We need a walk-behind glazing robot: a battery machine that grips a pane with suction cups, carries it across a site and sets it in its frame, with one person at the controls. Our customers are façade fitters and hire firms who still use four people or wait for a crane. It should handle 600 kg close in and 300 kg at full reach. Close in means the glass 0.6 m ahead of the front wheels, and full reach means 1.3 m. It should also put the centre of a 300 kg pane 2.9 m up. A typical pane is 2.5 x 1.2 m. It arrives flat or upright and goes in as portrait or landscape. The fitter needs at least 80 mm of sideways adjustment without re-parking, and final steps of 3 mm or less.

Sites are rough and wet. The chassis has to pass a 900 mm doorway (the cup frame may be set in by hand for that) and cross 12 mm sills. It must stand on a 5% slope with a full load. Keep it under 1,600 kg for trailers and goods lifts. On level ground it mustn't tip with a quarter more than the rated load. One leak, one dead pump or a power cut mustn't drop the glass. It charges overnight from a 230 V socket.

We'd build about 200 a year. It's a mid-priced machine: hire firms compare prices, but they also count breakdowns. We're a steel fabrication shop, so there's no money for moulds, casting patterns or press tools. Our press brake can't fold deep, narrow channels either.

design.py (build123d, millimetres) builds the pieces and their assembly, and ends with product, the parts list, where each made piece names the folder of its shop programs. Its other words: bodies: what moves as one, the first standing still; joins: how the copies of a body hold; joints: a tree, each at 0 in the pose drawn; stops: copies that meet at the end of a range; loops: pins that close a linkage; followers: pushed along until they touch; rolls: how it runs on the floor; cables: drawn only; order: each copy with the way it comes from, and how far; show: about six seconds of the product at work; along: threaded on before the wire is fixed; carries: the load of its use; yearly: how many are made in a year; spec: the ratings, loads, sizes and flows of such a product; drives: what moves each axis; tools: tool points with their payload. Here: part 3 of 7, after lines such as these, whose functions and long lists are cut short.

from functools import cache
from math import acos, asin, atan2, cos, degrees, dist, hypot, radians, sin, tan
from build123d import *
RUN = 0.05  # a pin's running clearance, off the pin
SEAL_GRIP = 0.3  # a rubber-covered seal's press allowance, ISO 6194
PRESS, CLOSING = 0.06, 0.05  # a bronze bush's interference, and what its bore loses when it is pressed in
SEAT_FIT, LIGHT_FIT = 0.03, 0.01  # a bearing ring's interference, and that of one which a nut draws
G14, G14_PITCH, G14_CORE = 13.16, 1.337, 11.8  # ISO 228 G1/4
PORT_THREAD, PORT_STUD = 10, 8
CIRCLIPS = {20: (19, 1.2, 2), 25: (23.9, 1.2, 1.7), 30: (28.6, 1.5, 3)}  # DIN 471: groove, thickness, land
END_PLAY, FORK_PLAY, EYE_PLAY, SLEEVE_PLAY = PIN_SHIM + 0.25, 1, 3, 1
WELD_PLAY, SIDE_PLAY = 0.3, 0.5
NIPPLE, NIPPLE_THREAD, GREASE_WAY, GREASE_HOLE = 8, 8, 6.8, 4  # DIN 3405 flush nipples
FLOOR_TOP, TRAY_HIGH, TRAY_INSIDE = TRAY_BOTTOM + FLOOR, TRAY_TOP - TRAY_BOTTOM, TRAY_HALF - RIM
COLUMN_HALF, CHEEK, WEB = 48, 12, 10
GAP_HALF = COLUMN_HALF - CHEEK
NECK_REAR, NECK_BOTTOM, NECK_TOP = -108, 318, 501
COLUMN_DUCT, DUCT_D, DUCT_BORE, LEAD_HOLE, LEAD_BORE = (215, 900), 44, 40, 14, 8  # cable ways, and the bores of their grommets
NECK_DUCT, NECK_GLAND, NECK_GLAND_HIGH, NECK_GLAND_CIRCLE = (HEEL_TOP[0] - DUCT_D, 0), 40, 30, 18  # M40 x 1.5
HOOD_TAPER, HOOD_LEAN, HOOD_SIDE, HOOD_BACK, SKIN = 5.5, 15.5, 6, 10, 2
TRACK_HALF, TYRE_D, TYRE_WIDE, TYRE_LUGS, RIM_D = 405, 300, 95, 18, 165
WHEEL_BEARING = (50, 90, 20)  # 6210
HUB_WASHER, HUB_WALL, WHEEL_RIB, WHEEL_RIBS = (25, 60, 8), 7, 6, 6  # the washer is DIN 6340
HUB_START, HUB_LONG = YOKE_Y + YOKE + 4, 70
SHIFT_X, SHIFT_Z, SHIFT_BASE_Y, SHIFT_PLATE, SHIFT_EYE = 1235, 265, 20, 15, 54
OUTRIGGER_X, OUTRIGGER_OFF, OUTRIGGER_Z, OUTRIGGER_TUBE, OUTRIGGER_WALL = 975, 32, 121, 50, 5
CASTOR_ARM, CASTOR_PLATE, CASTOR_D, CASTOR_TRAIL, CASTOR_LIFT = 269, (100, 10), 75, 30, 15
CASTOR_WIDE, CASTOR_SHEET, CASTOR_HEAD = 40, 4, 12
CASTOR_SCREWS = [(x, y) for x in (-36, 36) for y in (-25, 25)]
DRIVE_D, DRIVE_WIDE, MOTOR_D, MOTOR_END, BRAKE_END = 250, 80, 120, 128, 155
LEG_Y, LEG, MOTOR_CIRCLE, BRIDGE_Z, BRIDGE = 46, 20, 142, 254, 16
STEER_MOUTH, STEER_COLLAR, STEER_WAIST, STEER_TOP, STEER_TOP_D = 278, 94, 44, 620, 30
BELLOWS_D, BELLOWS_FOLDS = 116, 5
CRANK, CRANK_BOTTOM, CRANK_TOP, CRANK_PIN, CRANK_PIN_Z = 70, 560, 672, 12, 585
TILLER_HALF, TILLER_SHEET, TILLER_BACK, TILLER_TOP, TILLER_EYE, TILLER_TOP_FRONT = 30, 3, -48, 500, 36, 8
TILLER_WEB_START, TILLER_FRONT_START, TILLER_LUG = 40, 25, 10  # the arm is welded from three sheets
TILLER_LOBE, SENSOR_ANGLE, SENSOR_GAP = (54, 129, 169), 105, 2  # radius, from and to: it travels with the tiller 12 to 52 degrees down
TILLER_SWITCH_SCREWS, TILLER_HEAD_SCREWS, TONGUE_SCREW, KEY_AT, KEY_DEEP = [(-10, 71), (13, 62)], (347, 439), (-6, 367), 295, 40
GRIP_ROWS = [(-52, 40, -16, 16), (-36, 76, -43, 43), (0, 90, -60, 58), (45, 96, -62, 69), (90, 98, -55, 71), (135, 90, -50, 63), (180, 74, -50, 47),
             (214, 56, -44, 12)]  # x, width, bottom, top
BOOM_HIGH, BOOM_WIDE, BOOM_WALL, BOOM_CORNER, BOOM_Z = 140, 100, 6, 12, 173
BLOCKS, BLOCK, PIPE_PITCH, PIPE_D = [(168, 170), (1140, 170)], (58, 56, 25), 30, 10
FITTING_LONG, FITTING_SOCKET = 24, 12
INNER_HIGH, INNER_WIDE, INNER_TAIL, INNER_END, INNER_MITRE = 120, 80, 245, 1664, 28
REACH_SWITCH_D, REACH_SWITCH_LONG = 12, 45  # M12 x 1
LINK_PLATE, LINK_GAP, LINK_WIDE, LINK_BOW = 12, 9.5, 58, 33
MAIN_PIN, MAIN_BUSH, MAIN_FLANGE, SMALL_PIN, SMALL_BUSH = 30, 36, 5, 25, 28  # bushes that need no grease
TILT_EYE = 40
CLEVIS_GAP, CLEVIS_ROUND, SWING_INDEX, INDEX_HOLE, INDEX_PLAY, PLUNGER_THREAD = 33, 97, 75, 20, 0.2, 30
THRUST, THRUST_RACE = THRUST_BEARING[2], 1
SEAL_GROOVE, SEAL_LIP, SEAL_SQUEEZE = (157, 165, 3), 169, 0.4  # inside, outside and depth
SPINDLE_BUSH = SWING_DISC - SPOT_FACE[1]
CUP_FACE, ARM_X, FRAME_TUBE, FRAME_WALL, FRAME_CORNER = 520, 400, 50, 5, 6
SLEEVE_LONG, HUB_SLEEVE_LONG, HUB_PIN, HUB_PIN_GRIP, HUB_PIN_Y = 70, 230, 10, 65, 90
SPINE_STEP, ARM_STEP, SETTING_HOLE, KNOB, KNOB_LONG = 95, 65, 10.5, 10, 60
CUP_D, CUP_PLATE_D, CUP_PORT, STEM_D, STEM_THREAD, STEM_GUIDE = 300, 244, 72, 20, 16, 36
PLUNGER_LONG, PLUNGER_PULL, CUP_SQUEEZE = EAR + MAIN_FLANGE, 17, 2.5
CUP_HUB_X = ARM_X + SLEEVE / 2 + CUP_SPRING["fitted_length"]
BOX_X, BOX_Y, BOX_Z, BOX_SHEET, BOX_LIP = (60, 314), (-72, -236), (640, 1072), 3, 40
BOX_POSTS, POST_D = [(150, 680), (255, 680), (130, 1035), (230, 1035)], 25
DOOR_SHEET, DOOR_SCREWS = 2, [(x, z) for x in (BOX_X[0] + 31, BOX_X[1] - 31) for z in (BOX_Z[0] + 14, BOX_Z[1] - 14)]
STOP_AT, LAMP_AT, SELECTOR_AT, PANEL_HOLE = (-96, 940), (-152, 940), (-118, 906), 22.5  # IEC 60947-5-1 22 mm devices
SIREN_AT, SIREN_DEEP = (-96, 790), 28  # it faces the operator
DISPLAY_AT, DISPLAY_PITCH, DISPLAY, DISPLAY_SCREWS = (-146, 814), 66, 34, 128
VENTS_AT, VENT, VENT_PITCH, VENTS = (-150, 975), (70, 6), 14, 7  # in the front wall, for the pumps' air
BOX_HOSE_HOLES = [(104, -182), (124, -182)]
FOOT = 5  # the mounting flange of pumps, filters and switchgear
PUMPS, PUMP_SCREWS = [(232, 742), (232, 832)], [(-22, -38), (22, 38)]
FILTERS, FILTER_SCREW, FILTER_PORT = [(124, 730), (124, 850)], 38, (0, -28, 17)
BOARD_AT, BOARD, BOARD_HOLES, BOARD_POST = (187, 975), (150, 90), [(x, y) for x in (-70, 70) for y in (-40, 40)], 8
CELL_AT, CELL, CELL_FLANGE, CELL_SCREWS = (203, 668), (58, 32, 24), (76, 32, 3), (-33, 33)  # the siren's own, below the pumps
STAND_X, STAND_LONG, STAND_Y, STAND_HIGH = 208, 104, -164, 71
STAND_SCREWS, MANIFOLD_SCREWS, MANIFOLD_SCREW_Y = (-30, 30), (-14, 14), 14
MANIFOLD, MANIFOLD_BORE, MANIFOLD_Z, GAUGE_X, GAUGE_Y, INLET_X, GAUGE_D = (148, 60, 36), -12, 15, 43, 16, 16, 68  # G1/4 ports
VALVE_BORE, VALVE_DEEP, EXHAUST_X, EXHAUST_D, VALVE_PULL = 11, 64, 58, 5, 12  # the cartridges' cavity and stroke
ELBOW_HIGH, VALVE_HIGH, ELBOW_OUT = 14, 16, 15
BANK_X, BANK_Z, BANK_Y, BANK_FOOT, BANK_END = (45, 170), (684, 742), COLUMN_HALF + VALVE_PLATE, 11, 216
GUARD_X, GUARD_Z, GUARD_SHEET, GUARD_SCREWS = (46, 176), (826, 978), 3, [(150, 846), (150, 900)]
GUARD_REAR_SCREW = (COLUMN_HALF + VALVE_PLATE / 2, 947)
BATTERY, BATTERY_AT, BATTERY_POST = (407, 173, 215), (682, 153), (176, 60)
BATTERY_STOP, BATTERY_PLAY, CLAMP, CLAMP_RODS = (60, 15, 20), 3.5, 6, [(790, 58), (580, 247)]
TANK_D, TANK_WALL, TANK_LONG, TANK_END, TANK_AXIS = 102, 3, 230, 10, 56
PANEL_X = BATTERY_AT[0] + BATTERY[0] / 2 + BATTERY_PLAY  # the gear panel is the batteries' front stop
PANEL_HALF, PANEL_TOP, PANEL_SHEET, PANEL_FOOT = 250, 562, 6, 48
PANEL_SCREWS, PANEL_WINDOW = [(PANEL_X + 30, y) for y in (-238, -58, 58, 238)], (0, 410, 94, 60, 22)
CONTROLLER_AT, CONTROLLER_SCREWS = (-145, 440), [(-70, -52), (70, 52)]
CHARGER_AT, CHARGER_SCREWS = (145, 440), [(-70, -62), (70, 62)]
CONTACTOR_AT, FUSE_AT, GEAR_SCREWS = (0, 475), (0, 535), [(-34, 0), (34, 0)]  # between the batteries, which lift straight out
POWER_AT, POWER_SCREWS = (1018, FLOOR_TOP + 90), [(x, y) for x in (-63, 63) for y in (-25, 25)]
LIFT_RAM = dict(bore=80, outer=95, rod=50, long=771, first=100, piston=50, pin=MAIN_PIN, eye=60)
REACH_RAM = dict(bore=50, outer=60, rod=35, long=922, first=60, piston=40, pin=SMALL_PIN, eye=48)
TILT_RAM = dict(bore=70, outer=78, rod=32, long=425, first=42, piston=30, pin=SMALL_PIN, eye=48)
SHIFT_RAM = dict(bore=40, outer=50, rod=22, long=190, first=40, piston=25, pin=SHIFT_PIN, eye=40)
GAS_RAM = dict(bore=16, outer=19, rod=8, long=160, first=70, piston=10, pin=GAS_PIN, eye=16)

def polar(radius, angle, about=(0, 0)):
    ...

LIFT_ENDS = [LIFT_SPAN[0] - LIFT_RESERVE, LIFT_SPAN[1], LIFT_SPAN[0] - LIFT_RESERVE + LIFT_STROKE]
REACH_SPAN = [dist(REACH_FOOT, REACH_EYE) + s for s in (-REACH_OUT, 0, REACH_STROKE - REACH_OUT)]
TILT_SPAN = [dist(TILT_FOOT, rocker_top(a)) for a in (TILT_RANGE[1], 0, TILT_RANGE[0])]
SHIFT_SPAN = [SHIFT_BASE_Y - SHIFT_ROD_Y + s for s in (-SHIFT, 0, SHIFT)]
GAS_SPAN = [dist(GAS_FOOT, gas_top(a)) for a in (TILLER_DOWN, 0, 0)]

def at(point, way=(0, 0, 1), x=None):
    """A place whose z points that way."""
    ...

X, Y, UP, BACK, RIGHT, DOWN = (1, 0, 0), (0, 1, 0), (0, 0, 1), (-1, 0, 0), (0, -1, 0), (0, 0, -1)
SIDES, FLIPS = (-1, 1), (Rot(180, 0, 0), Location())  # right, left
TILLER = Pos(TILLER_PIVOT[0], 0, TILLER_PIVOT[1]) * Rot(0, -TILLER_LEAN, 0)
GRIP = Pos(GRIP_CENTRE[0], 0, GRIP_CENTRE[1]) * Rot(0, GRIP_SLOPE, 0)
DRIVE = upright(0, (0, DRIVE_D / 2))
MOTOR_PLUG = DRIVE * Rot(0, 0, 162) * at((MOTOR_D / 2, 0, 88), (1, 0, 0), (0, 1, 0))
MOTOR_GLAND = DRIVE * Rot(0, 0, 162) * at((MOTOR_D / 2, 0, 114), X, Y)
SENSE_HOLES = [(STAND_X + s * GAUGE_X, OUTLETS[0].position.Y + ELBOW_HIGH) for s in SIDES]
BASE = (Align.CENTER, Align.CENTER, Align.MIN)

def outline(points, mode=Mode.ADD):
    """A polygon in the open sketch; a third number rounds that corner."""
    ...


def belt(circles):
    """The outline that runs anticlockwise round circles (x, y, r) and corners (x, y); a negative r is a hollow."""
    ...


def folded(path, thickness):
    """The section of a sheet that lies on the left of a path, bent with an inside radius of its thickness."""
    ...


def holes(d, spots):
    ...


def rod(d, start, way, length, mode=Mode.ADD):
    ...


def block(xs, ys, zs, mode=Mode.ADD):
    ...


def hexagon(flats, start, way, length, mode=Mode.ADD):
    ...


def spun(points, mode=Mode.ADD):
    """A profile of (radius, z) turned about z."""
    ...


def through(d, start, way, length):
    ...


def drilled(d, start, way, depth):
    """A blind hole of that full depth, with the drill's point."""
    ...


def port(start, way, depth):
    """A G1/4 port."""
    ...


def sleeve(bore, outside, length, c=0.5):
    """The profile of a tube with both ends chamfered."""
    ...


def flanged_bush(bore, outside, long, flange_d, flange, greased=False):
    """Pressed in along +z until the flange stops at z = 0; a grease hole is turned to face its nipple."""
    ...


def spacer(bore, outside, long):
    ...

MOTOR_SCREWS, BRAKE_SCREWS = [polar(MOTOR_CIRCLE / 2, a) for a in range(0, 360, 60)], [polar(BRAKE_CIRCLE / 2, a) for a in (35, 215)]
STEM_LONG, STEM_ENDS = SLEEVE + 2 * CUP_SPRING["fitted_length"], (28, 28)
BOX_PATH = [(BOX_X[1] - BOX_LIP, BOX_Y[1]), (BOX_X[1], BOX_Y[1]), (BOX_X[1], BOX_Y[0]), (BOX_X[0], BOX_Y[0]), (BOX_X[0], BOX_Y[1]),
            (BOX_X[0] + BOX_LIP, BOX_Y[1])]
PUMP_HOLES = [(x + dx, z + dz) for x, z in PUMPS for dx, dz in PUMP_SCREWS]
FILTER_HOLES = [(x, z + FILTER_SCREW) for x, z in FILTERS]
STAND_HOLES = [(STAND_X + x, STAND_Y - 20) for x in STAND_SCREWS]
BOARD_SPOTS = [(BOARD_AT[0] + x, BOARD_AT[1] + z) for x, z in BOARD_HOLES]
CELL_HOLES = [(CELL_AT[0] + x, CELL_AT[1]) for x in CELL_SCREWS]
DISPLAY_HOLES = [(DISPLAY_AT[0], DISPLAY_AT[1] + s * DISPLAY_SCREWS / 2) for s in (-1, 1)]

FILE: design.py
@cache
def make_box_shell():
    with BuildPart() as part:
        with BuildSketch(Plane.XY.offset(BOX_Z[0] + BOX_SHEET)):
            folded(BOX_PATH, BOX_SHEET)
        extrude(amount=BOX_Z[1] - BOX_Z[0] - 2 * BOX_SHEET)
        for d, spots in ((9, BOX_POSTS), (DUCT_D, [COLUMN_DUCT]), (5.5, PUMP_HOLES + FILTER_HOLES), (3, BOARD_SPOTS + CELL_HOLES)):
            for x, z in spots:
                through(d, (x, BOX_Y[0], z), (0, -1, 0), BOX_SHEET)
        for x, z in DOOR_SCREWS:
            through(5.5, (x, BOX_Y[1], z), (0, 1, 0), BOX_SHEET)
        with BuildSketch(Plane.YZ.offset(BOX_X[0])):
            with Locations(STOP_AT, LAMP_AT, SELECTOR_AT, SIREN_AT):
                Circle(PANEL_HOLE / 2)
            with Locations(*DISPLAY_HOLES):
                Circle(2.25)
            with Locations(DISPLAY_AT), GridLocations(0, DISPLAY_PITCH, 1, 2):
                RectangleRounded(DISPLAY + 1, DISPLAY + 1, 1.5)
        extrude(amount=BOX_SHEET, mode=Mode.SUBTRACT)
        with BuildSketch(Plane.YZ.offset(BOX_X[1])):
            with Locations(VENTS_AT), GridLocations(0, VENT_PITCH, 1, VENTS):
                SlotOverall(*VENT)
        extrude(amount=-BOX_SHEET, mode=Mode.SUBTRACT)
    return part.part


def box_end(top):
    with BuildPart() as part:
        with BuildSketch():
            with Locations((sum(BOX_X) / 2, sum(BOX_Y) / 2)):
                RectangleRounded(BOX_X[1] - BOX_X[0], BOX_Y[0] - BOX_Y[1], 2 * BOX_SHEET)
            if top:
                holes(LEAD_HOLE, BOX_HOSE_HOLES + SENSE_HOLES)
                holes(5.5, STAND_HOLES)
        extrude(amount=BOX_SHEET)
    return part.part


@cache
def make_box_top():
    return box_end(True)


@cache
def make_box_bottom():
    return box_end(False)


@cache
def make_box_door():
    with BuildPart() as part:
        with BuildSketch():
            with Locations((sum(BOX_X) / 2, sum(BOX_Z) / 2)):
                RectangleRounded(BOX_X[1] - BOX_X[0] - 2 * BOX_SHEET, BOX_Z[1] - BOX_Z[0], 3)
            holes(5.5, DOOR_SCREWS)
        extrude(amount=DOOR_SHEET)
    return part.part


STAND_PATH = [(-32, 0), (BOX_SHEET, 0), (BOX_SHEET, STAND_HIGH - BOX_SHEET), (54, STAND_HIGH - BOX_SHEET)]
STAND_TOP_SCREW = MANIFOLD[1] / 2 - 4 + MANIFOLD_SCREW_Y
MANIFOLD_PORTS = [mouth for s in SIDES for mouth in (  # where, which way, how deep
    ((s * INLET_X, -MANIFOLD[1] / 2, MANIFOLD_Z), Y, MANIFOLD[1] / 2 + MANIFOLD_BORE + 2),
    ((s * GAUGE_X, MANIFOLD[1] / 2, MANIFOLD_Z), RIGHT, MANIFOLD[1] / 2 + 1),
    ((s * GAUGE_X, -MANIFOLD[1] / 2, MANIFOLD_Z), Y, MANIFOLD[1] / 2),
    ((s * MANIFOLD[0] / 2, MANIFOLD_BORE, MANIFOLD_Z), (-s, 0, 0), PORT_THREAD + 3),
    ((s * GAUGE_X, GAUGE_Y, MANIFOLD[2]), DOWN, MANIFOLD[2] - MANIFOLD_Z + 2),
)]


@cache
def make_valve_stand():
    with BuildPart() as part:
        with BuildSketch():
            folded(STAND_PATH, BOX_SHEET)
        extrude(amount=STAND_LONG / 2, both=True)
        for z in STAND_SCREWS:
            through(5.5, (-20, 0, z), (0, 1, 0), BOX_SHEET)
        for z in MANIFOLD_SCREWS:
            through(5.5, (STAND_TOP_SCREW, STAND_HIGH, z), (0, -1, 0), BOX_SHEET)
    return part.part


@cache
def make_valve_manifold():
    """Each circuit: inlet and plug at the front, a reamed cavity for the slide valve from the end, exhaust below, gauge on top, outlet at the back."""
    long, wide, high = MANIFOLD
    with BuildPart() as part:
        Box(long, wide, high, align=BASE)
        for mouth in MANIFOLD_PORTS:
            port(*mouth)
        for s in SIDES:
            drilled(VALVE_BORE, (s * long / 2, MANIFOLD_BORE, MANIFOLD_Z), (-s, 0, 0), VALVE_DEEP)
            through(EXHAUST_D, (s * EXHAUST_X, MANIFOLD_BORE, 0), UP, MANIFOLD_Z)
        for x in MANIFOLD_SCREWS:
            through(5.5, (x, MANIFOLD_SCREW_Y, high), (0, 0, -1), high)
    return part.part


GUARD_PATH = [(GUARD_X[1], BANK_Y + 54), (GUARD_X[1], BANK_END + GUARD_SHEET), (GUARD_X[0], BANK_END + GUARD_SHEET), (GUARD_X[0], COLUMN_HALF + WELD_PLAY)]


@cache
def make_valve_guard():
    with BuildPart() as part:
        with BuildSketch(Plane.XY.offset(GUARD_Z[0])):
            folded(GUARD_PATH, GUARD_SHEET)
        extrude(amount=GUARD_Z[1] - GUARD_Z[0])
        for x, z in GUARD_SCREWS:
            through(6.6, (x, BANK_END, z), (0, 1, 0), GUARD_SHEET)
        through(5.5, (GUARD_X[0], *GUARD_REAR_SCREW), X, GUARD_SHEET)
    return part.part


# ---------------------------------------------------------------- under the hood
@cache
def make_battery_stop():
    with BuildPart() as part:
        Box(*BATTERY_STOP, align=(Align.CENTER, Align.MIN, Align.MIN))
    return part.part


@cache
def make_battery_clamp():
    """Holds a battery down and carries a vacuum tank."""
    (x, y), half, (inner, outer) = BATTERY_AT, TANK_LONG / 2 + TANK_END + 12, CLAMP_RODS
    with BuildPart() as part:
        with BuildSketch():
            belt([(x - half + 10, y - 62, 10), (inner[0] - 50, y - 82, -10), (*inner, 13), (x + half - 10, y - 62, 10), (x + half - 10, y + 62, 10),
                  (*outer, 13), (x - half + 10, y + 62, 10)])
            holes(9, CLAMP_RODS)
        extrude(amount=CLAMP)
    return part.part


@cache
def make_tank_tube():
    with BuildPart() as part:
        with BuildSketch():
            Circle(TANK_D / 2)
            Circle(TANK_D / 2 - TANK_WALL, mode=Mode.SUBTRACT)
        extrude(amount=TANK_LONG / 2, both=True)
    return part.part


@cache
def make_tank_end():
    """With a G1/4 port."""
    with BuildPart() as part:
        with BuildSketch():
            belt([(-TANK_AXIS, -TANK_AXIS), (TANK_AXIS, -TANK_AXIS), (0, 0, TANK_AXIS)])
            holes(G14, [(0, 0)])
        extrude(amount=TANK_END)
    return part.part


PANEL_PATH = [(PANEL_X, PANEL_TOP), (PANEL_X, FLOOR_TOP), (PANEL_X + PANEL_FOOT, FLOOR_TOP)]
FRONT_GEAR_HOLES = [(y + dy, z + dz) for (y, z), spots in ((CONTROLLER_AT, CONTROLLER_SCREWS), (CHARGER_AT, CHARGER_SCREWS)) for dy, dz in spots]
REAR_GEAR_HOLES = [(y + dy, z + dz) for y, z in (CONTACTOR_AT, FUSE_AT) for dy, dz in GEAR_SCREWS]


@cache
def make_gear_panel():
    with BuildPart() as part:
        with BuildSketch():
            folded(PANEL_PATH, PANEL_SHEET)
        extrude(amount=PANEL_HALF, both=True)
        for x, y in PANEL_SCREWS:
            through(9, (x, FLOOR_TOP, -y), (0, 1, 0), PANEL_SHEET)
        for y, z in FRONT_GEAR_HOLES + REAR_GEAR_HOLES:
            through(5, (PANEL_X, z, -y), (1, 0, 0), PANEL_SHEET)
        with BuildSketch(Plane.YZ.offset(PANEL_X)):
            with Locations((PANEL_WINDOW[1], -PANEL_WINDOW[0])):
                RectangleRounded(PANEL_WINDOW[3], PANEL_WINDOW[2], PANEL_WINDOW[4])
        extrude(amount=PANEL_SHEET, mode=Mode.SUBTRACT)
    return part.part


@cache
def make_vacuum_board():
    with BuildPart() as part:
        with BuildSketch():
            Rectangle(*BOARD)
            holes(3.2, BOARD_HOLES)
        extrude(amount=1.6)
    return part.part


# ---------------------------------------------------------------- standard parts
HEAD_D = {3: 5.5, 4: 7, 5: 8.5, 6: 10, 8: 13}
BUTTON_D = {3: 5.7, 4: 7.6, 5: 9.5, 6: 10.5, 8: 14}
FLATS = {6: 10, 8: 13, 12: 18, 16: 24, 24: 36}
WELD_NUTS = {5: (10, 4), 10: (17, 8)}  # DIN 929: flats, height
NUT_HIGH = {6: 5.2, 8: 6.8, 16: 14.8, 24: 21.5}


def shank(d, length):
    tip = min(0.6, 0.12 * d)
    return [(0, -length), (d / 2 - tip, -length), (d / 2, tip - length)]


@cache
def make_cap_screw(d, length):
    r = HEAD_D[d] / 2
    with BuildPart() as part:
        spun([*shank(d, length), (d / 2, 0), (r, 0), (r, 0.9 * d), (0.9 * r, d), (0, d)])
        hexagon(0.8 * d, (0, 0, d), DOWN, 0.55 * d, Mode.SUBTRACT)
    return part.part


@cache
def make_button_screw(d, length):
    r, high = BUTTON_D[d] / 2, 0.55 * d
    with BuildPart() as part:
        spun([*shank(d, length), (d / 2, 0), (r, 0), (r, 0.15 * high), (0.8 * r, 0.6 * high), (0.45 * r, high), (0, high)])
        hexagon(0.6 * d, (0, 0, high), DOWN, 0.6 * high, Mode.SUBTRACT)
    return part.part


@cache
def make_sunk_screw(d, length):
    with BuildPart() as part:
        spun([*shank(d, length), (d / 2, -0.62 * d), (1.12 * d, 0), (0, 0)])
        hexagon(0.65 * d, (0, 0, 0), DOWN, 0.4 * d, Mode.SUBTRACT)
    return part.part


@cache
def make_bolt(d, length):
    with BuildPart() as part:
        spun([*shank(d, length), (d / 2, 0), (0, 0)])
        hexagon(FLATS[d], (0, 0, 0), UP, 0.625 * d)
    return part.part


@cache
def make_lock_nut(d):
    high = NUT_HIGH[d]
    with BuildPart() as part:
        hexagon(FLATS[d], (0, 0, 0), UP, high)
        with Locations((0, 0, high)):
            Cone(0.47 * FLATS[d], 0.4 * FLATS[d], 0.3 * d, align=BASE)
        through(d, (0, 0, 0), UP, 2 * d)
    return part.part


@cache
def make_ring(bore, outside, high):
    """Washers, wipers and round nuts."""
    with BuildPart() as part:
        Cylinder(outside / 2, high, align=BASE)
        through(bore, (0, 0, 0), UP, high)
    return part.part


@cache
def make_head_bush():
    """Its flange is faced to suit the welded fork."""
    return flanged_bush(MAIN_PIN, MAIN_BUSH, LINK_PLATE, MAIN_BUSH + 10, MAIN_FLANGE)


@cache
def make_link_bush():
    return spacer(SMALL_PIN + CLOSING, SMALL_BUSH + PRESS, LINK_PLATE)


@cache
def make_spindle_bush():
    return spacer(MAIN_PIN + CLOSING, MAIN_BUSH + PRESS, SPINDLE_BUSH)


@cache
def make_rotation_seal():
    """Its foot is pressed into the index disc, and its lip points outward on the swing disc, so that spent grease escapes under it."""
    inside, outside, deep = SEAL_GROOVE
    r, big, tip, top = inside / 2 - SEAL_GRIP, outside / 2 + SEAL_GRIP, SEAL_LIP / 2, THRUST + SEAL_SQUEEZE
    with BuildPart() as part:
        spun([(r, -deep), (big, -deep), (big, 1.5), (r + 2.5, 2.5), (tip, top - 1), (tip, top), (tip - 1, top), (r, 2.5)])
    return part.part


@cache
def make_grease_nipple():
    with BuildPart() as part:
        rod(NIPPLE, (0, 0, 0), DOWN, 5.5)
        hexagon(9, (0, 0, 0), UP, 3)
        with Locations((0, 0, 1)):
            Cone(1, 3, 2, align=BASE, mode=Mode.SUBTRACT)
    return part.part


@cache
def make_weld_nut(d):
    flats, high = WELD_NUTS[d]
    with BuildPart() as part:
        hexagon(flats, (0, 0, 0), UP, high)
        through(d, (0, 0, 0), UP, high)
    return part.part


@cache
def make_dowel(d, length):
    with BuildPart() as part:
        spun([(0, 0), (d / 2 - 0.5, 0), (d / 2, 1.5), (d / 2, length - 1.5), (d / 2 - 0.5, length), (0, length)])
    return part.part

@cache
def make_ball_lock_pin():
    """With its pull ring; the two balls stand out behind the sleeve."""
    with BuildPart() as part:
        spun([*shank(HUB_PIN, HUB_PIN_GRIP + 8), (HUB_PIN / 2, 0), (8, 0), (8, 9), (7, 10), (0, 10)])
        with Locations(at((0, 0, 24), Y)):
            Torus(18, 1.25)
        with Locations((0, 0, -HUB_PIN_GRIP - 1.4)), PolarLocations(HUB_PIN / 2 - 0.8, 2):
            Sphere(1.5)
    return part.part


@cache
def make_grommet(hole, wall, bore):
    """In a wall that lies from z = 0 to its thickness."""
    r, neck, lip = bore / 2, hole / 2, hole / 2 + 2
    with BuildPart() as part:
        spun([(r, -2), (lip - 1, -2), (lip, 0), (neck, 0), (neck, wall), (lip, wall), (lip - 1, wall + 2), (r, wall + 2)])
    return part.part


@cache
def make_side_bush():
    """Glued in from outside, where its head stops on the hood's side, which lies from z = 0 to its thickness."""
    r, neck, lip = LEAD_BORE / 2, LEAD_HOLE / 2 - 0.1, LEAD_HOLE / 2 + 2
    with BuildPart() as part:
        spun([(r, -2), (neck, -2), (neck, HOOD_SIDE), (lip, HOOD_SIDE), (lip - 1, HOOD_SIDE + 2), (r, HOOD_SIDE + 2)])
    return part.part


@cache
def make_edge_trim(wide, high, corner, wall):
    """A rubber channel round a window in a wall that lies from z = 0 to its thickness."""
    with BuildPart() as part:
        for start, thick, over in ((-2, 2, 4), (0, wall, 0), (wall, 2, 4)):
            with BuildSketch(Plane.XY.offset(start)):
                RectangleRounded(wide + 2 * over, high + 2 * over, corner + over)
                RectangleRounded(wide - 4, high - 4, corner - 2, mode=Mode.SUBTRACT)
            extrude(amount=thick)
    return part.part


@cache
def make_neck_gland():
    """Its insert grips the four motor cables."""
    with BuildPart() as part:
        rod(NECK_GLAND, (0, 0, 0), UP, WEB)
        hexagon(46, (0, 0, 0), DOWN, 7)
        rod(42, (0, 0, -7), DOWN, 5)
        hexagon(46, (0, 0, -12), DOWN, NECK_GLAND_HIGH - 12)
        for a in range(0, 360, 90):
            through(8, (*polar(NECK_GLAND_CIRCLE / 2, a), WEB), DOWN, WEB + NECK_GLAND_HIGH)
    return part.part


@cache
def make_shoulder_screw():
    with BuildPart() as part:
        spun([*shank(6, 2 * TILLER_HALF + 11), (3, -2 * TILLER_HALF), (3.98, -2 * TILLER_HALF), (3.98, 0), (6.5, 0), (6.5, 5.5), (0, 5.5)])
        hexagon(4, (0, 0, 5.5), DOWN, 3, Mode.SUBTRACT)
    return part.part


@cache
def make_stud(d, length):
    with BuildPart() as part:
        rod(d, (0, 0, 0), DOWN, length)
    return part.part


@cache
def make_circlip(d):
    root, thick, _ = CIRCLIPS[d]
    with BuildPart() as part:
        with BuildSketch():
            Circle(d / 2 + 3)
            with Locations((0, -d / 2 - 2)):
                RectangleRounded(10, 6, 2)
            Circle(root / 2, mode=Mode.SUBTRACT)
            Rectangle(1.5, d, align=(Align.CENTER, Align.MAX), mode=Mode.SUBTRACT)
        extrude(amount=thick)
    return part.part


@cache
def make_inner_ring(bore, outside, wide):
    with BuildPart() as part:
        spun(sleeve(bore, bore + 12, wide))
    return part.part


@cache
def make_outer_ring(bore, outside, wide):
    """With the rollers and seals."""
    r, big, face = bore / 2 + 6.02, outside / 2, outside / 2 - 3.5
    with BuildPart() as part:
        spun([(r, 0.6), (face, 0.6), (face, 0), (big - 0.5, 0), (big, 0.5), (big, wide - 0.5), (big - 0.5, wide), (face, wide), (face, wide - 0.6),
              (r, wide - 0.6)])
    return part.part


@cache
def make_shaft_nut():
    with BuildPart() as part:
        spun([(17.5, 0), (22, 0), (26, 2), (26, 8), (17.5, 8)])
        with PolarLocations(26, 4):
            Box(4, 5, 20, mode=Mode.SUBTRACT)
    return part.part


@cache
def make_star_knob(length):
    with BuildPart() as part:
        spun([*shank(KNOB, length), (KNOB / 2, 0), (9, 0), (10, 9), (20, 12), (20, 19), (16, 22), (0, 22)])
        with PolarLocations(23, 6):
            Cylinder(7, 24, align=BASE, mode=Mode.SUBTRACT)
    return part.part


@cache
def make_board_post():
    with BuildPart() as part:
        hexagon(5.5, (0, 0, 0), UP, BOARD_POST)
        rod(3, (0, 0, 0), DOWN, 5)
        through(3, (0, 0, BOARD_POST), DOWN, 6)
    return part.part


# ---------------------------------------------------------------- bought units: running gear
@cache
def make_front_wheel():
    """A solid lug tyre on a dished and ribbed steel centre, with two 6210 seats."""
    seat, wide = WHEEL_BEARING[1] - SEAT_FIT, WHEEL_BEARING[2]
    out = TRACK_HALF - HUB_START
    near, r, rim, hub = out - TYRE_WIDE, TYRE_D / 2, RIM_D / 2, seat / 2 + HUB_WALL
    with BuildPart() as part:
        spun([(seat / 2, 0), (hub, 0), (hub, 28), (rim - 6, 28), (rim, near + 4), (rim + 8, near), (r, near, 18), (r, out, 18), (rim + 16, out),
              (rim + 10, out - 4), (rim, out - 3), (rim - 8, 40),
              (hub, 40), (hub, HUB_LONG), (seat / 2, HUB_LONG), (seat / 2, HUB_LONG - wide), (seat / 2 - 3, HUB_LONG - wide), (seat / 2 - 3, wide),
              (seat / 2, wide)])
        for k in range(WHEEL_RIBS):
            with BuildSketch(Plane.XZ.rotated((0, 0, 360 * k / WHEEL_RIBS))):
                outline([(hub - 1, 39), (rim, 39), (rim, out - 14), (hub - 1, HUB_LONG - 3)])
            extrude(amount=WHEEL_RIB / 2, both=True)
        for z, start in ((near, 0), (out, 180 / TYRE_LUGS)):
            with Locations((0, 0, z)), PolarLocations(r, TYRE_LUGS, start):
                Box(20, 15, TYRE_WIDE - 12, mode=Mode.SUBTRACT)
    return part.part


@cache
def make_drive_motor():
    """Motor, flange and the gearbox that lies in the wheel."""
    with BuildPart() as part:
        spun([(0, -15), (60, -15), (60, LEG_Y - 12), (MOTOR_CIRCLE / 2 + 9, LEG_Y - 12), (MOTOR_CIRCLE / 2 + 9, LEG_Y), (MOTOR_D / 2, LEG_Y),
              (MOTOR_D / 2, MOTOR_END), (0, MOTOR_END)])
        for x, y in MOTOR_SCREWS:
            through(8, (x, y, LEG_Y), DOWN, 12)
        for x, y in BRAKE_SCREWS:
            through(5, (x, y, MOTOR_END), DOWN, 12)
        with Locations(DRIVE.inverse() * MOTOR_PLUG):
            Cylinder(2, 16, mode=Mode.SUBTRACT)
        with Locations(DRIVE.inverse() * MOTOR_GLAND):
            Cylinder(6, 16, mode=Mode.SUBTRACT)
    return part.part


@cache
def make_drive_brake():
    r = MOTOR_D / 2 - 1
    with BuildPart() as part:
        spun([(0, MOTOR_END), (r, MOTOR_END), (r, BRAKE_END, 6), (22, BRAKE_END), (20, BRAKE_END + 2), (0, BRAKE_END + 2)])
        with Locations(*[(x, y, BRAKE_END) for x, y in BRAKE_SCREWS]):
            CounterBoreHole(2.75, 5, 5)
    return part.part


@cache
def make_drive_wheel():
    r, half, room = DRIVE_D / 2, DRIVE_WIDE / 2, MOTOR_CIRCLE / 2 + 11
    with BuildPart() as part:
        spun([(0, -half + 6), (room, -half + 6), (room + 4, -half), (r, -half, 16), (r, half, 16), (room, half), (room, LEG_Y - 13), (60.05, LEG_Y - 13),
              (60.05, -15.05), (0, -15.05)])
        for z, start in ((-half, 0), (half, 7.5)):
            with Locations((0, 0, z)), PolarLocations(r, 24, start):
                Box(8, 7, DRIVE_WIDE - 10, mode=Mode.SUBTRACT)
    return part.part


@cache
def make_motor_plug():
    with BuildPart() as part:
        Box(46, 16, 14, align=BASE)
        through(4.5, (0, 0, 0), UP, 14)
    return part.part


@cache
def make_motor_gland():
    """The brake's and the Hall sensors' leads leave the motor through it, for the plug."""
    with BuildPart() as part:
        rod(12, (0, 0, 0), DOWN, 6)
        hexagon(15, (0, 0, 0), UP, 11)
        spun([(0, 11), (7, 11), (7, 16, 3), (0, 16)])
        through(5, (0, 0, -6), UP, 22)
    return part.part


@cache
def make_bellows():
    foot = NECK_TOP + 0.3
    high = CRANK_BOTTOM - foot
    r, step = BELLOWS_D / 2, high / (2 * BELLOWS_FOLDS)
    folds = [(r - 10 * (1 - k % 2), foot + k * step) for k in range(2 * BELLOWS_FOLDS + 1)]
    top, neck = CRANK_BOTTOM, STEER_TOP_D / 2 - 0.6
    with BuildPart() as part:
        spun([*folds, (neck, top), (neck, top - 3), (r - 13, top - 3), *[(x - 6, z) for x, z in folds[-2:0:-1]], (r - 18, foot)])
    return part.part


CASTOR_DROP = OUTRIGGER_Z - CASTOR_PLATE[1] - CASTOR_LIFT - CASTOR_D / 2


@cache
def make_castor_top():
    with BuildPart() as part:
        with BuildSketch():
            RectangleRounded(90, 62, 6)
            holes(6.6, CASTOR_SCREWS)
        extrude(amount=-CASTOR_SHEET)
        rod(56, (0, 0, 0), DOWN, CASTOR_HEAD)
        through(16.1, (0, 0, -2), DOWN, CASTOR_HEAD)
    return part.part


@cache
def make_castor_fork():
    gap, leg, top = CASTOR_WIDE / 2 + 2, 5, -CASTOR_HEAD - 0.05
    with BuildPart() as part:
        with BuildSketch(Plane.XZ):
            belt([(-CASTOR_TRAIL, -CASTOR_DROP, 14), (26, -26), (26, top), (-24, top)])
        extrude(amount=gap + leg, both=True)
        block((-60, 40), (-gap, gap), (-90, top - 6), Mode.SUBTRACT)
        rod(16, (0, 0, top), UP, CASTOR_HEAD - 3)
        rod(12, (-CASTOR_TRAIL, -gap - leg - 1, -CASTOR_DROP), Y, 2 * (gap + leg + 1))
    return part.part


@cache
def make_castor_wheel():
    r, half = CASTOR_D / 2, CASTOR_WIDE / 2
    side = [(6.05, half + 1.8), (14, half + 1.8), (18, half - 3), (26, half), (r, half, 8)]
    with BuildPart() as part:
        spun([*side, *[(x, -z, *corner) for x, z, *corner in side[::-1]]])
    return part.part


# ---------------------------------------------------------------- bought units: tiller
@cache
def grip_form():
    with BuildPart() as form:
        for x, wide, low, high in GRIP_ROWS:
            with BuildSketch(Plane.YZ.offset(x)):
                with Locations((0, (low + high) / 2)):
                    RectangleRounded(wide, high - low, 0.36 * min(wide, high - low))
        loft()
    return form.part


GRIP_BELLY, GRIP_SEAM, COVER_SEAM, GRIP_BAR, BUTTERFLY_Y = -10, 8, 42, 26, 49
COVER_KEYS, BUTTERFLY_WING = [(114, 42, 44, 18), (154, 37, 34, 14)], 50


@cache
def make_tiller_head():
    """The lower housing, its two loop grips and the tongue that enters the arm."""
    with BuildPart() as part:
        add(grip_form())
        block((-80, GRIP_BELLY), (-80, 80), (-80, 80), Mode.SUBTRACT)
        with Locations(GRIP.inverse() * TILLER):
            block((TILLER_BACK, TILLER_TOP_FRONT), (-TILLER_HALF, TILLER_HALF), (TILLER_TOP, TILLER_TOP + 42))
            block((TILLER_BACK + TILLER_SHEET, TILLER_BACK + 19), (-20, 20), (TILLER_HEAD_SCREWS[0] - 17, TILLER_TOP))
            block((TILLER_BACK + 19, TONGUE_SCREW[0] + 9), (-20, 20), (TONGUE_SCREW[1] - 12, TONGUE_SCREW[1] + 12))
            through(8.2, (TONGUE_SCREW[0], -20, TONGUE_SCREW[1]), Y, 40)
            for z in TILLER_HEAD_SCREWS:
                through(6, (TILLER_BACK, 0, z), (1, 0, 0), 19)
        block((GRIP_BELLY, 240), (-80, 80), (GRIP_SEAM, 90), Mode.SUBTRACT)
        for s in SIDES:
            with BuildLine(Plane.XY.offset(GRIP_SEAM - GRIP_BAR / 2 - 1)) as loop:
                FilletPolyline((8, s * 20), (8, s * 160), (125, s * 160), (196, s * 14), radius=36)
            with BuildSketch(Plane(origin=loop.line @ 0, z_dir=loop.line % 0)):
                Circle(GRIP_BAR / 2)
            sweep(path=loop.line)
    return part.part


@cache
def make_tiller_cover():
    """With the seam of its rear cap, the horn, the lift and lower buttons and the battery gauge's window."""
    with BuildPart() as part:
        add(grip_form())
        block((GRIP_BELLY, 240), (-80, 80), (GRIP_SEAM, 90), Mode.INTERSECT)
        block((COVER_SEAM - 0.75, COVER_SEAM + 0.75), (-80, 80), (GRIP_SEAM, 90), Mode.SUBTRACT)
        with BuildSketch(Plane.YZ.offset(COVER_SEAM)):
            _, wide, low, high = GRIP_ROWS[3]
            with Locations((0, (low + high) / 2)):
                RectangleRounded(wide - 4, high - low - 4, 0.36 * wide)
            Rectangle(wide, GRIP_SEAM - low, align=(Align.CENTER, Align.MAX), mode=Mode.SUBTRACT)
            Rectangle(wide, 2 * GRIP_SEAM, mode=Mode.SUBTRACT)
        extrude(amount=1, both=True)
        block((112, 146), (-16, 16), (58, 80), Mode.SUBTRACT)
        for x, y, z, high in COVER_KEYS:
            with Locations(*[(x, s * y, z) for s in SIDES]):
                Box(28, 14, high)
        block((48, 84), (-14, 14), (60, 74))
    return part.part


@cache
def make_belly_button():
    with BuildPart() as part:
        add(grip_form())
        block((-80, GRIP_BELLY), (-80, 80), (-80, 80), Mode.INTERSECT)
    return part.part


@cache
def make_butterfly():
    """The thumb lies between its two wings."""
    with BuildPart() as part:
        spun([(GRIP_BAR / 2, 0), (46, 0), (46, 5), (36, 14), (GRIP_BAR / 2, 18)])
        with BuildSketch(Plane.XY.offset(4)):
            with PolarLocations(30, 2, 180 - BUTTERFLY_WING, 2 * BUTTERFLY_WING, endpoint=True):
                RectangleRounded(28, 12, 4)
        extrude(amount=20)
    return part.part


@cache
def make_tiller_switch():
    """Its sensing face passes over the right lug's lobe."""
    wall = TILLER_SHEET - TILLER_HALF
    x, z = polar(TILLER_LOBE[0] + SENSOR_GAP, SENSOR_ANGLE)
    with BuildPart() as part:
        block((-26, 20), (wall, wall + 14), (57, 78))
        rod(12, (x, wall + 7.5, z), (x, 0, z), 12)
        for x, z in TILLER_SWITCH_SCREWS:
            through(4, (x, wall, z), (0, 1, 0), 14)
    return part.part


KEY_EYE = (-7, 24)


@cache
def make_key_switch():
    with BuildPart() as part:
        spun([(0, -KEY_DEEP), (10.5, -KEY_DEEP), (10.5, -16), (11, -16), (11, 0), (14, 0), (13, 8), (0, 8)])
        with BuildSketch(Plane.XZ):
            outline([(-5, 8), (5, 8), (12, 16, 4), (12, 30, 6), (-12, 30, 6), (-12, 16, 4)])
            holes(5, [KEY_EYE])
        extrude(amount=3, both=True)
    return part.part


@cache
def make_spare_key():
    """It hangs from the first key by their ring."""
    ring, wire = 10, 0.7
    with BuildPart() as part:
        with Locations((-ring, 0, 0)):
            Torus(ring, wire)
        with BuildSketch(Plane.XZ.offset(-1)):
            with Locations((-2 * ring - 6, 0)):
                Circle(9)
            with Locations((-2 * ring - 26, 0)):
                RectangleRounded(30, 7, 2)
        extrude(amount=2)
    return part.part


# ---------------------------------------------------------------- bought units: cylinders
def barrel(size, span, wide):
    """A barrel along z from its pin; the piston's room ends the stroke both ways."""
    base = size["first"] - 12
    rod(size["eye"], (0, -wide / 2, 0), (0, 1, 0), wide)
    block((-size["eye"] / 3, size["eye"] / 3), (-min(wide, size["outer"]) / 3, min(wide, size["outer"]) / 3), (0, base))
    r, room = size["outer"] / 2, size["first"] + size["piston"] + span[2] - span[0]
    spun([(0, base), (r - 2, base), (r, base + 2), (r, size["long"] - 2), (r - 2, size["long"]), (size["rod"] / 2 + 0.05, size["long"]),
          (size["rod"] / 2 + 0.05, room), (size["bore"] / 2, room), (size["bore"] / 2, size["first"]), (0, size["first"])])
    through(size["pin"], (0, -wide / 2, 0), (0, 1, 0), wide)


def piston_rod(size, span, wide):
    """A rod that ends in its eye at z = 0."""
    bottom, neck = size["first"] - span[0], size["eye"] / 2 + (10 if wide < size["rod"] else -size["eye"] / 4 + 4)
    r, top = size["bore"] / 2 - 0.05, bottom + size["piston"]
    spun([(0, bottom), (r, bottom), (r, top), (size["rod"] / 2, top), (size["rod"] / 2, -neck), (0, -neck)])
    block((-size["rod"] / 2.5, size["rod"] / 2.5), (-min(wide, size["rod"]) / 2.5, min(wide, size["rod"]) / 2.5), (-neck - 1, 0))
    rod(size["eye"], (0, -wide / 2, 0), (0, 1, 0), wide)
    through(size["pin"], (0, -wide / 2, 0), (0, 1, 0), wide)


LIFT_PORTS, REACH_PORTS, SHIFT_PORTS = [(-62, y, 190) for y in (-12, 12)], [(-48, 28, z) for z in (72, 100)], [(-29, 0, z) for z in (50, 150)]
GLAND, GLAND_THREAD, TILT_VALVE_SCREWS = 34, (70, 20), (55, 115)
LOAD_PORTS, LOWERING_KNOB = [(-80, y, 126) for y in (-15, 15)], (-80, 0, 170)  # the bore's port, then the rod side's


@cache
def make_lift_barrel():
    """With the pipe to the rod side, and its load-holding valve: a G1/4 gauge port to each side of the piston, and a lowering knob that a hand reaches through the lid's slot."""
    with BuildPart() as part:
        block((-80, -42), (-26, 26), (110, 190))
        for mouth in LOAD_PORTS:
            through(G14, mouth, X, PORT_THREAD)
        hexagon(19, LOWERING_KNOB, BACK, 14)
        rod(32, Vector(LOWERING_KNOB) + Vector(BACK) * 14, BACK, 12)
        rod(12, (0, 44, 150), UP, 580)
        rod(14, (-44, 0, 735), BACK, 9)
        barrel(LIFT_RAM, LIFT_ENDS, 2 * GAP_HALF - EYE_PLAY)
        rod(GLAND_THREAD[0], (0, 0, LIFT_RAM["long"]), UP, GLAND_THREAD[1])
        through(LIFT_RAM["rod"] + 0.1, (0, 0, LIFT_RAM["long"]), UP, GLAND)
    return part.part


@cache
def make_lift_gland():
    with BuildPart() as part:
        spun(sleeve(LIFT_RAM["rod"] + 0.1, LIFT_RAM["outer"] + 2, GLAND, 2))
        through(GLAND_THREAD[0], (0, 0, 0), UP, GLAND_THREAD[1] + 2)
    return part.part


@cache
def make_lift_rod():
    with BuildPart() as part:
        piston_rod(LIFT_RAM, LIFT_ENDS, BOOM_WIDE - EYE_PLAY)
    return part.part


@cache
def make_telescope_barrel():
    with BuildPart() as part:
        block((-60, -27), (-20, 28), (58, 114))
        barrel(REACH_RAM, REACH_SPAN, BOOM_WIDE - EYE_PLAY)
    return part.part


@cache
def make_telescope_rod():
    with BuildPart() as part:
        piston_rod(REACH_RAM, REACH_SPAN, INNER_WIDE - EYE_PLAY)
        hexagon(41, (0, 0, -95), UP, 20)
        rod(40, (0, 0, -75), UP, 58)
    return part.part


@cache
def make_tilt_barrel():
    with BuildPart() as part:
        rod(22, (-36, 0, 350), (-1, 0, 0), 43)
        rod(10, (-66, 0, 135), UP, 215)
        block((-54, -35.5), (-16, 16), (38, 135))
        barrel({**TILT_RAM, "pin": MAIN_PIN}, TILT_SPAN, TILT_EYE)
        for z in TILT_VALVE_SCREWS:
            through(6, (-54, 0, z), (1, 0, 0), 10)
    return part.part


@cache
def make_tilt_valve():
    """The load-holding valve on top of the tilt cylinder."""
    with BuildPart() as part:
        block((-92, -54), (-25, 25), (35, 135))
        hexagon(26, (-73, 0, 35), DOWN, 28)
        with Locations(at((-73, 0, 7), DOWN)):
            Cone(11, 6, 42, align=BASE)
        for z in TILT_VALVE_SCREWS:
            through(6.6, (-92, 0, z), (1, 0, 0), 38)
    return part.part


@cache
def make_tilt_rod():
    with BuildPart() as part:
        piston_rod(TILT_RAM, TILT_SPAN, 2 * (LINK_GAP - SIDE_PLAY))
    return part.part


@cache
def make_shift_barrel():
    with BuildPart() as part:
        for x, y, z in SHIFT_PORTS:
            rod(18, (x, y, z), (1, 0, 0), 7)
        barrel(SHIFT_RAM, SHIFT_SPAN, SHIFT_EYE)
    return part.part


@cache
def make_shift_rod():
    with BuildPart() as part:
        piston_rod(SHIFT_RAM, SHIFT_SPAN, SHIFT_EYE)
    return part.part


TILLER_INSIDE = 2 * (TILLER_HALF - TILLER_SHEET)
TILLER_GAP = TILLER_INSIDE / 2 - SIDE_PLAY - 3 - TILLER_LUG


@cache
def make_gas_spring_tube():
    with BuildPart() as part:
        barrel(GAS_RAM, [GAS_SPAN[0] - 3, 0, GAS_SPAN[2] + 3], TILLER_INSIDE - 2 * SIDE_PLAY)
    return part.part


@cache
def make_gas_spring_rod():
    with BuildPart() as part:
        piston_rod(GAS_RAM, [GAS_SPAN[0] - 3], 2 * (TILLER_GAP - SIDE_PLAY))
    return part.part


@cache
def make_plunger_body():
    """Its nose guides the pin almost to the plate that it locks."""
    with BuildPart() as part:
        rod(PLUNGER_THREAD, (0, 0, 0), DOWN, PLUNGER_LONG)
        hexagon(PLUNGER_THREAD + 2, (0, 0, 0), UP, 12)
        rod(PLUNGER_THREAD - 1, (0, 0, 12), UP, 62)
        through(INDEX_HOLE - INDEX_PLAY + RUN, (0, 0, -PLUNGER_LONG), UP, PLUNGER_LONG + 75)
        through(INDEX_HOLE + 4.2, (0, 0, 10), UP, 6 + PLUNGER_PULL)
    return part.part


@cache
def make_plunger_pin():
    tip, r, collar = 1 - PLUNGER_LONG - PLUNGER_PULL, (INDEX_HOLE - INDEX_PLAY) / 2, INDEX_HOLE / 2 + 2
    with BuildPart() as part:
        spun([(0, tip), (r - 1, tip), (r, tip + 2), (r, 10), (collar, 10), (collar, 16), (r, 16), (r, 96), (0, 96)])
        rod(14, (0, 0, 87), (1, 0, -0.15), 72)
    return part.part


# ---------------------------------------------------------------- bought units: vacuum
CUP_THREAD = STEM_ENDS[0] + 2


@cache
def make_cup_plate():
    r, back = CUP_PLATE_D / 2, CUP_FACE - 30
    with BuildPart() as part:
        spun([(8, CUP_HUB_X), (19, CUP_HUB_X), (23, back - 4), (34, back), (r - 18, back), (r - 18, back + 2), (r, back + 4), (r, back + 16), (0, back + 16),
              (0, CUP_HUB_X + CUP_THREAD), (8, CUP_HUB_X + CUP_THREAD)])
        through(G14, (CUP_PORT, 0, back), UP, PORT_THREAD)
        through(8, (CUP_PORT, 0, back), UP, 16)
    return part.part


@cache
def make_cup_seal():
    r, big, back = CUP_PLATE_D / 2, CUP_D / 2, CUP_FACE - 28
    with BuildPart() as part:
        spun([(r, back), (r + 8, back, 4), (big, CUP_FACE - 5, 3), (big, CUP_FACE + CUP_SQUEEZE), (big - 18, CUP_FACE + CUP_SQUEEZE), (r - 10, back + 17),
              (r - 10, back + 14), (r, back + 14)])
    return part.part


def port_stud(flats=17, high=7):
    rod(G14, (0, 0, 0), DOWN, PORT_STUD)
    hexagon(flats, (0, 0, 0), UP, high)


@cache
def make_hose_fitting():
    with BuildPart() as part:
        port_stud()
        rod(14, (0, 0, 7), UP, FITTING_LONG - 7)
        through(8.2, (0, 0, FITTING_LONG), DOWN, FITTING_SOCKET)
        through(6, (0, 0, -PORT_STUD), UP, 30)
    return part.part


@cache
def make_pipe_fitting():
    with BuildPart() as part:
        port_stud()
        rod(14, (0, 0, 7), UP, 4)
        hexagon(17, (0, 0, 11), UP, FITTING_LONG - 11)
        through(PIPE_D, (0, 0, FITTING_LONG), DOWN, FITTING_SOCKET)
        through(7, (0, 0, -PORT_STUD), UP, 30)
    return part.part


def elbow(high):
    port_stud(17, 6)
    rod(14, (0, 0, 6), UP, high + 2)
    rod(13, (0, 0, high), (1, 0, 0), ELBOW_OUT)
    through(8.2, (ELBOW_OUT, 0, high), (-1, 0, 0), 7)
    through(6, (ELBOW_OUT, 0, high), (-1, 0, 0), ELBOW_OUT + 1)
    through(6.5, (0, 0, -PORT_STUD), UP, PORT_STUD + high + 4)


@cache
def make_hose_elbow():
    with BuildPart() as part:
        elbow(ELBOW_HIGH)
    return part.part


@cache
def make_outlet_tee():
    """8 mm upward to the cups, and 6 mm downward to the vacuum monitor."""
    with BuildPart() as part:
        rod(11, (0, 0, ELBOW_HIGH), BACK, ELBOW_OUT)
        elbow(ELBOW_HIGH)
        through(6.2, (-ELBOW_OUT, 0, ELBOW_HIGH), X, 7)
        through(4, (-ELBOW_OUT, 0, ELBOW_HIGH), X, ELBOW_OUT)
    return part.part


@cache
def make_cup_valve():
    with BuildPart() as part:
        elbow(VALVE_HIGH)
        block((-12, 12), (-2.5, 2.5), (VALVE_HIGH + 8, VALVE_HIGH + 16))
    return part.part


@cache
def make_tank_plug():
    with BuildPart() as part:
        port_stud()
    return part.part


CAGE_LONG, SPOOL_D, PUMP_SWITCH_LONG, LOAD_SENSOR_LONG = 50, 8, 34, 62


@cache
def make_slide_valve():
    """The cartridge's cage, open to the inlet at its end, with windows to outlet and exhaust and an O-ring on each side of the outlet."""
    outlet, exhaust = GAUGE_X - MANIFOLD[0] / 2, EXHAUST_X - MANIFOLD[0] / 2
    with BuildPart() as part:
        port_stud(22, 14)
        rod(18, (0, 0, 14), UP, 6)
        rod(VALVE_BORE - 0.6, (0, 0, 0), DOWN, CAGE_LONG)
        for z in (outlet - 14, outlet + 7):
            rod(VALVE_BORE, (0, 0, z), UP, 3)
        through(SPOOL_D, (0, 0, -CAGE_LONG), UP, CAGE_LONG + 20)
        through(SPOOL_D + 3, (0, 0, 0), UP, 4 + VALVE_PULL)
        through(6, (0, -VALVE_BORE, outlet), Y, 2 * VALVE_BORE)
        through(4, (-VALVE_BORE, 0, exhaust), X, 2 * VALVE_BORE)
    return part.part


@cache
def make_valve_spool():
    """Pushed home it joins the cups to the tank. Pulled past its catch, the inner land shuts the tank off and the outer one uncovers the exhaust."""
    r, neck, land = (SPOOL_D - 0.02) / 2, 1.25, -CAGE_LONG - VALVE_PULL
    with BuildPart() as part:
        spun([(0, land), (r, land), (r, land + 4), (neck, land + 4), (neck, -25), (r, -25), (r, 0), (r + 1.4, 0), (r + 1.4, 4), (r, 4), (r, 20.5), (10, 20.5),
              (12, 22.5), (12, 98), (10, 100), (0, 100)])
        with PolarLocations(14.5, 6), Locations((0, 0, 60)):
            Box(7, 14, 40, align=BASE, mode=Mode.SUBTRACT)
    return part.part


def pressure_switch(d, long):
    with BuildPart() as part:
        port_stud(19, 8)
        rod(d, (0, 0, 8), UP, long - 8)
    return part.part


@cache
def make_pump_switch():
    return pressure_switch(22, PUMP_SWITCH_LONG)


GAUGE_HIGH, GAUGE_HALF = 59, 14


@cache
def make_gauge_case():
    with BuildPart() as part:
        port_stud(14, GAUGE_HIGH - GAUGE_D / 2 + 3)
        rod(GAUGE_D - 5, (0, GAUGE_HALF, GAUGE_HIGH), (0, -1, 0), 2 * GAUGE_HALF)
        rod(GAUGE_D, (0, -GAUGE_HALF, GAUGE_HIGH), (0, 1, 0), 9)
        through(GAUGE_D - 12, (0, -GAUGE_HALF, GAUGE_HIGH), (0, 1, 0), 6)
    return part.part


@cache
def make_gauge_dial():
    with BuildPart() as part:
        Cylinder(GAUGE_D / 2 - 6, 2, align=BASE)
        with Locations((0, 0, 2)), PolarLocations(GAUGE_D / 2 - 11, 11, -45, 270, endpoint=True):
            Box(6, 1, 1, mode=Mode.SUBTRACT)
        with BuildSketch(Plane.XY.offset(2)):
            belt([(0, 0, 3), (-19, 0, 0.6)])
        extrude(amount=1.5)
    return part.part


@cache
def make_vacuum_pump():
    """Foot, crank case, motor and diaphragm head."""
    with BuildPart() as part:
        with BuildSketch():
            RectangleRounded(64, 88, 5)
            holes(5.5, PUMP_SCREWS)
        extrude(amount=FOOT)
        block((-30, 30), (-27, 27), (FOOT, 64))
        rod(48, (-30, 0, 34), (-1, 0, 0), 62)
        with BuildSketch(Plane.XY.offset(64)):
            RectangleRounded(62, 62, 12)
        extrude(amount=20)
        with Locations((0, 0, 84)), GridLocations(44, 44, 2, 2):
            Cylinder(3.5, 2.5, align=BASE)
        rod(12, (-31, 0, 74), (-1, 0, 0), 10)
    return part.part


@cache
def make_vacuum_filter():
    """Head with check valve and a G1/4 port for the pump's switch, and a clear bowl."""
    with BuildPart() as part:
        block((-15, 15), (-28, 28), (0, 34))
        block((-9, 9), (28, FILTER_SCREW + 8), (0, FOOT))
        through(5.5, (0, FILTER_SCREW, 0), UP, FOOT)
        rod(28, (0, 0, 34), UP, 28)
        through(G14, FILTER_PORT, Y, PORT_THREAD)
    return part.part


@cache
def make_vacuum_switch():
    """Two displays on one flange."""
    with BuildPart() as part:
        block((-20, 20), (-DISPLAY_SCREWS / 2 - 7, DISPLAY_SCREWS / 2 + 7), (-6, 0))
        for s in SIDES:
            with Locations((0, s * DISPLAY_PITCH / 2, 0)):
                with Locations((0, 0, -34)):
                    Box(DISPLAY - 0.5, DISPLAY - 0.5, 34 + BOX_SHEET + 3, align=BASE)
                with Locations((0, 0, BOX_SHEET + 3)):
                    Box(DISPLAY - 9, DISPLAY - 9, 3, mode=Mode.SUBTRACT)
            through(4, (0, s * DISPLAY_SCREWS / 2, 0), DOWN, 6)
    return part.part


# ---------------------------------------------------------------- bought units: electrics and oil
@cache
def make_stop_button():
    with BuildPart() as part:
        spun([(0, -36), (10, -36), (10, -14), (11, -14), (11, 0), (14, 0), (14, 7), (9, 7), (9, 13), (15, 13), (15, 23, 5), (0, 24)])
    return part.part


@cache
def make_lamp():
    with BuildPart() as part:
        spun([(0, -30), (10, -30), (10, -14), (11, -14), (11, 0), (14, 0), (14, 4), (10, 4), (10, 11, 4), (0, 11)])
    return part.part


@cache
def make_siren():
    """Its red lens rings the sound's mouth."""
    with BuildPart() as part:
        spun([(0, -SIREN_DEEP), (10, -SIREN_DEEP), (10, -14), (11, -14), (11, 0), (18, 0), (18, 16, 4), (7, 16), (3, 8), (0, 8)])
    return part.part


@cache
def make_siren_cell():
    """A 9 V block in its closed holder."""
    with BuildPart() as part:
        with BuildSketch():
            RectangleRounded(*CELL_FLANGE[:2], 4)
            holes(3.4, [(x, 0) for x in CELL_SCREWS])
        extrude(amount=CELL_FLANGE[2])
        Box(*CELL, align=BASE)
    return part.part


@cache
def make_selector():
    with BuildPart() as part:
        spun([(0, -40), (10, -40), (10, -14), (11, -14), (11, 0), (14, 0), (14, 7), (11, 9), (0, 9)])
        block((-11, 11), (-3, 3), (9, 21))
    return part.part


@cache
def make_load_sensor():
    return pressure_switch(22, LOAD_SENSOR_LONG)


@cache
def make_reach_switch(deep):
    """With its lock nut; its face stands 2 off the inner boom, or off the spread outrigger."""
    with BuildPart() as part:
        rod(REACH_SWITCH_D, (0, 0, -deep), UP, REACH_SWITCH_LONG)
        hexagon(17, (0, 0, 0), UP, 4)
    return part.part


@cache
def make_battery():
    with BuildPart() as part:
        Box(*BATTERY, align=BASE)
        fillet(part.edges().filter_by(Axis.Z), 8)
        for s in SIDES:
            rod(18, (s * BATTERY_POST[0], BATTERY_POST[1], BATTERY[2]), UP, 14)  # M8 terminals
    return part.part


@cache
def make_battery_pad():
    """As squeezed; it takes up the scatter of the battery's case."""
    with BuildPart() as part:
        Box(BATTERY_STOP[0], BATTERY_PLAY, BATTERY_STOP[2], align=(Align.CENTER, Align.MAX, Align.MIN))
    return part.part


@cache
def make_power_unit():
    """Foot, pump block with relief and lowering valves, motor with its start relay, and tank."""
    axis = POWER_AT[1] - FLOOR_TOP
    with BuildPart() as part:
        with BuildSketch():
            RectangleRounded(146, 76, 6)
            holes(9, POWER_SCREWS)
        extrude(amount=10)
        block((-52, 52), (-45, 45), (10, axis + 62))
        rod(125, (0, -45, axis), (0, -1, 0), 198)
        rod(44, (0, -120, axis + 58), UP, 48)
        with BuildSketch(Plane.XZ.offset(-45)):
            with Locations((0, axis + 10)):
                RectangleRounded(146, 190, 20)
        extrude(amount=-205)
        rod(36, (40, 150, axis + 104), UP, 18)
    return part.part
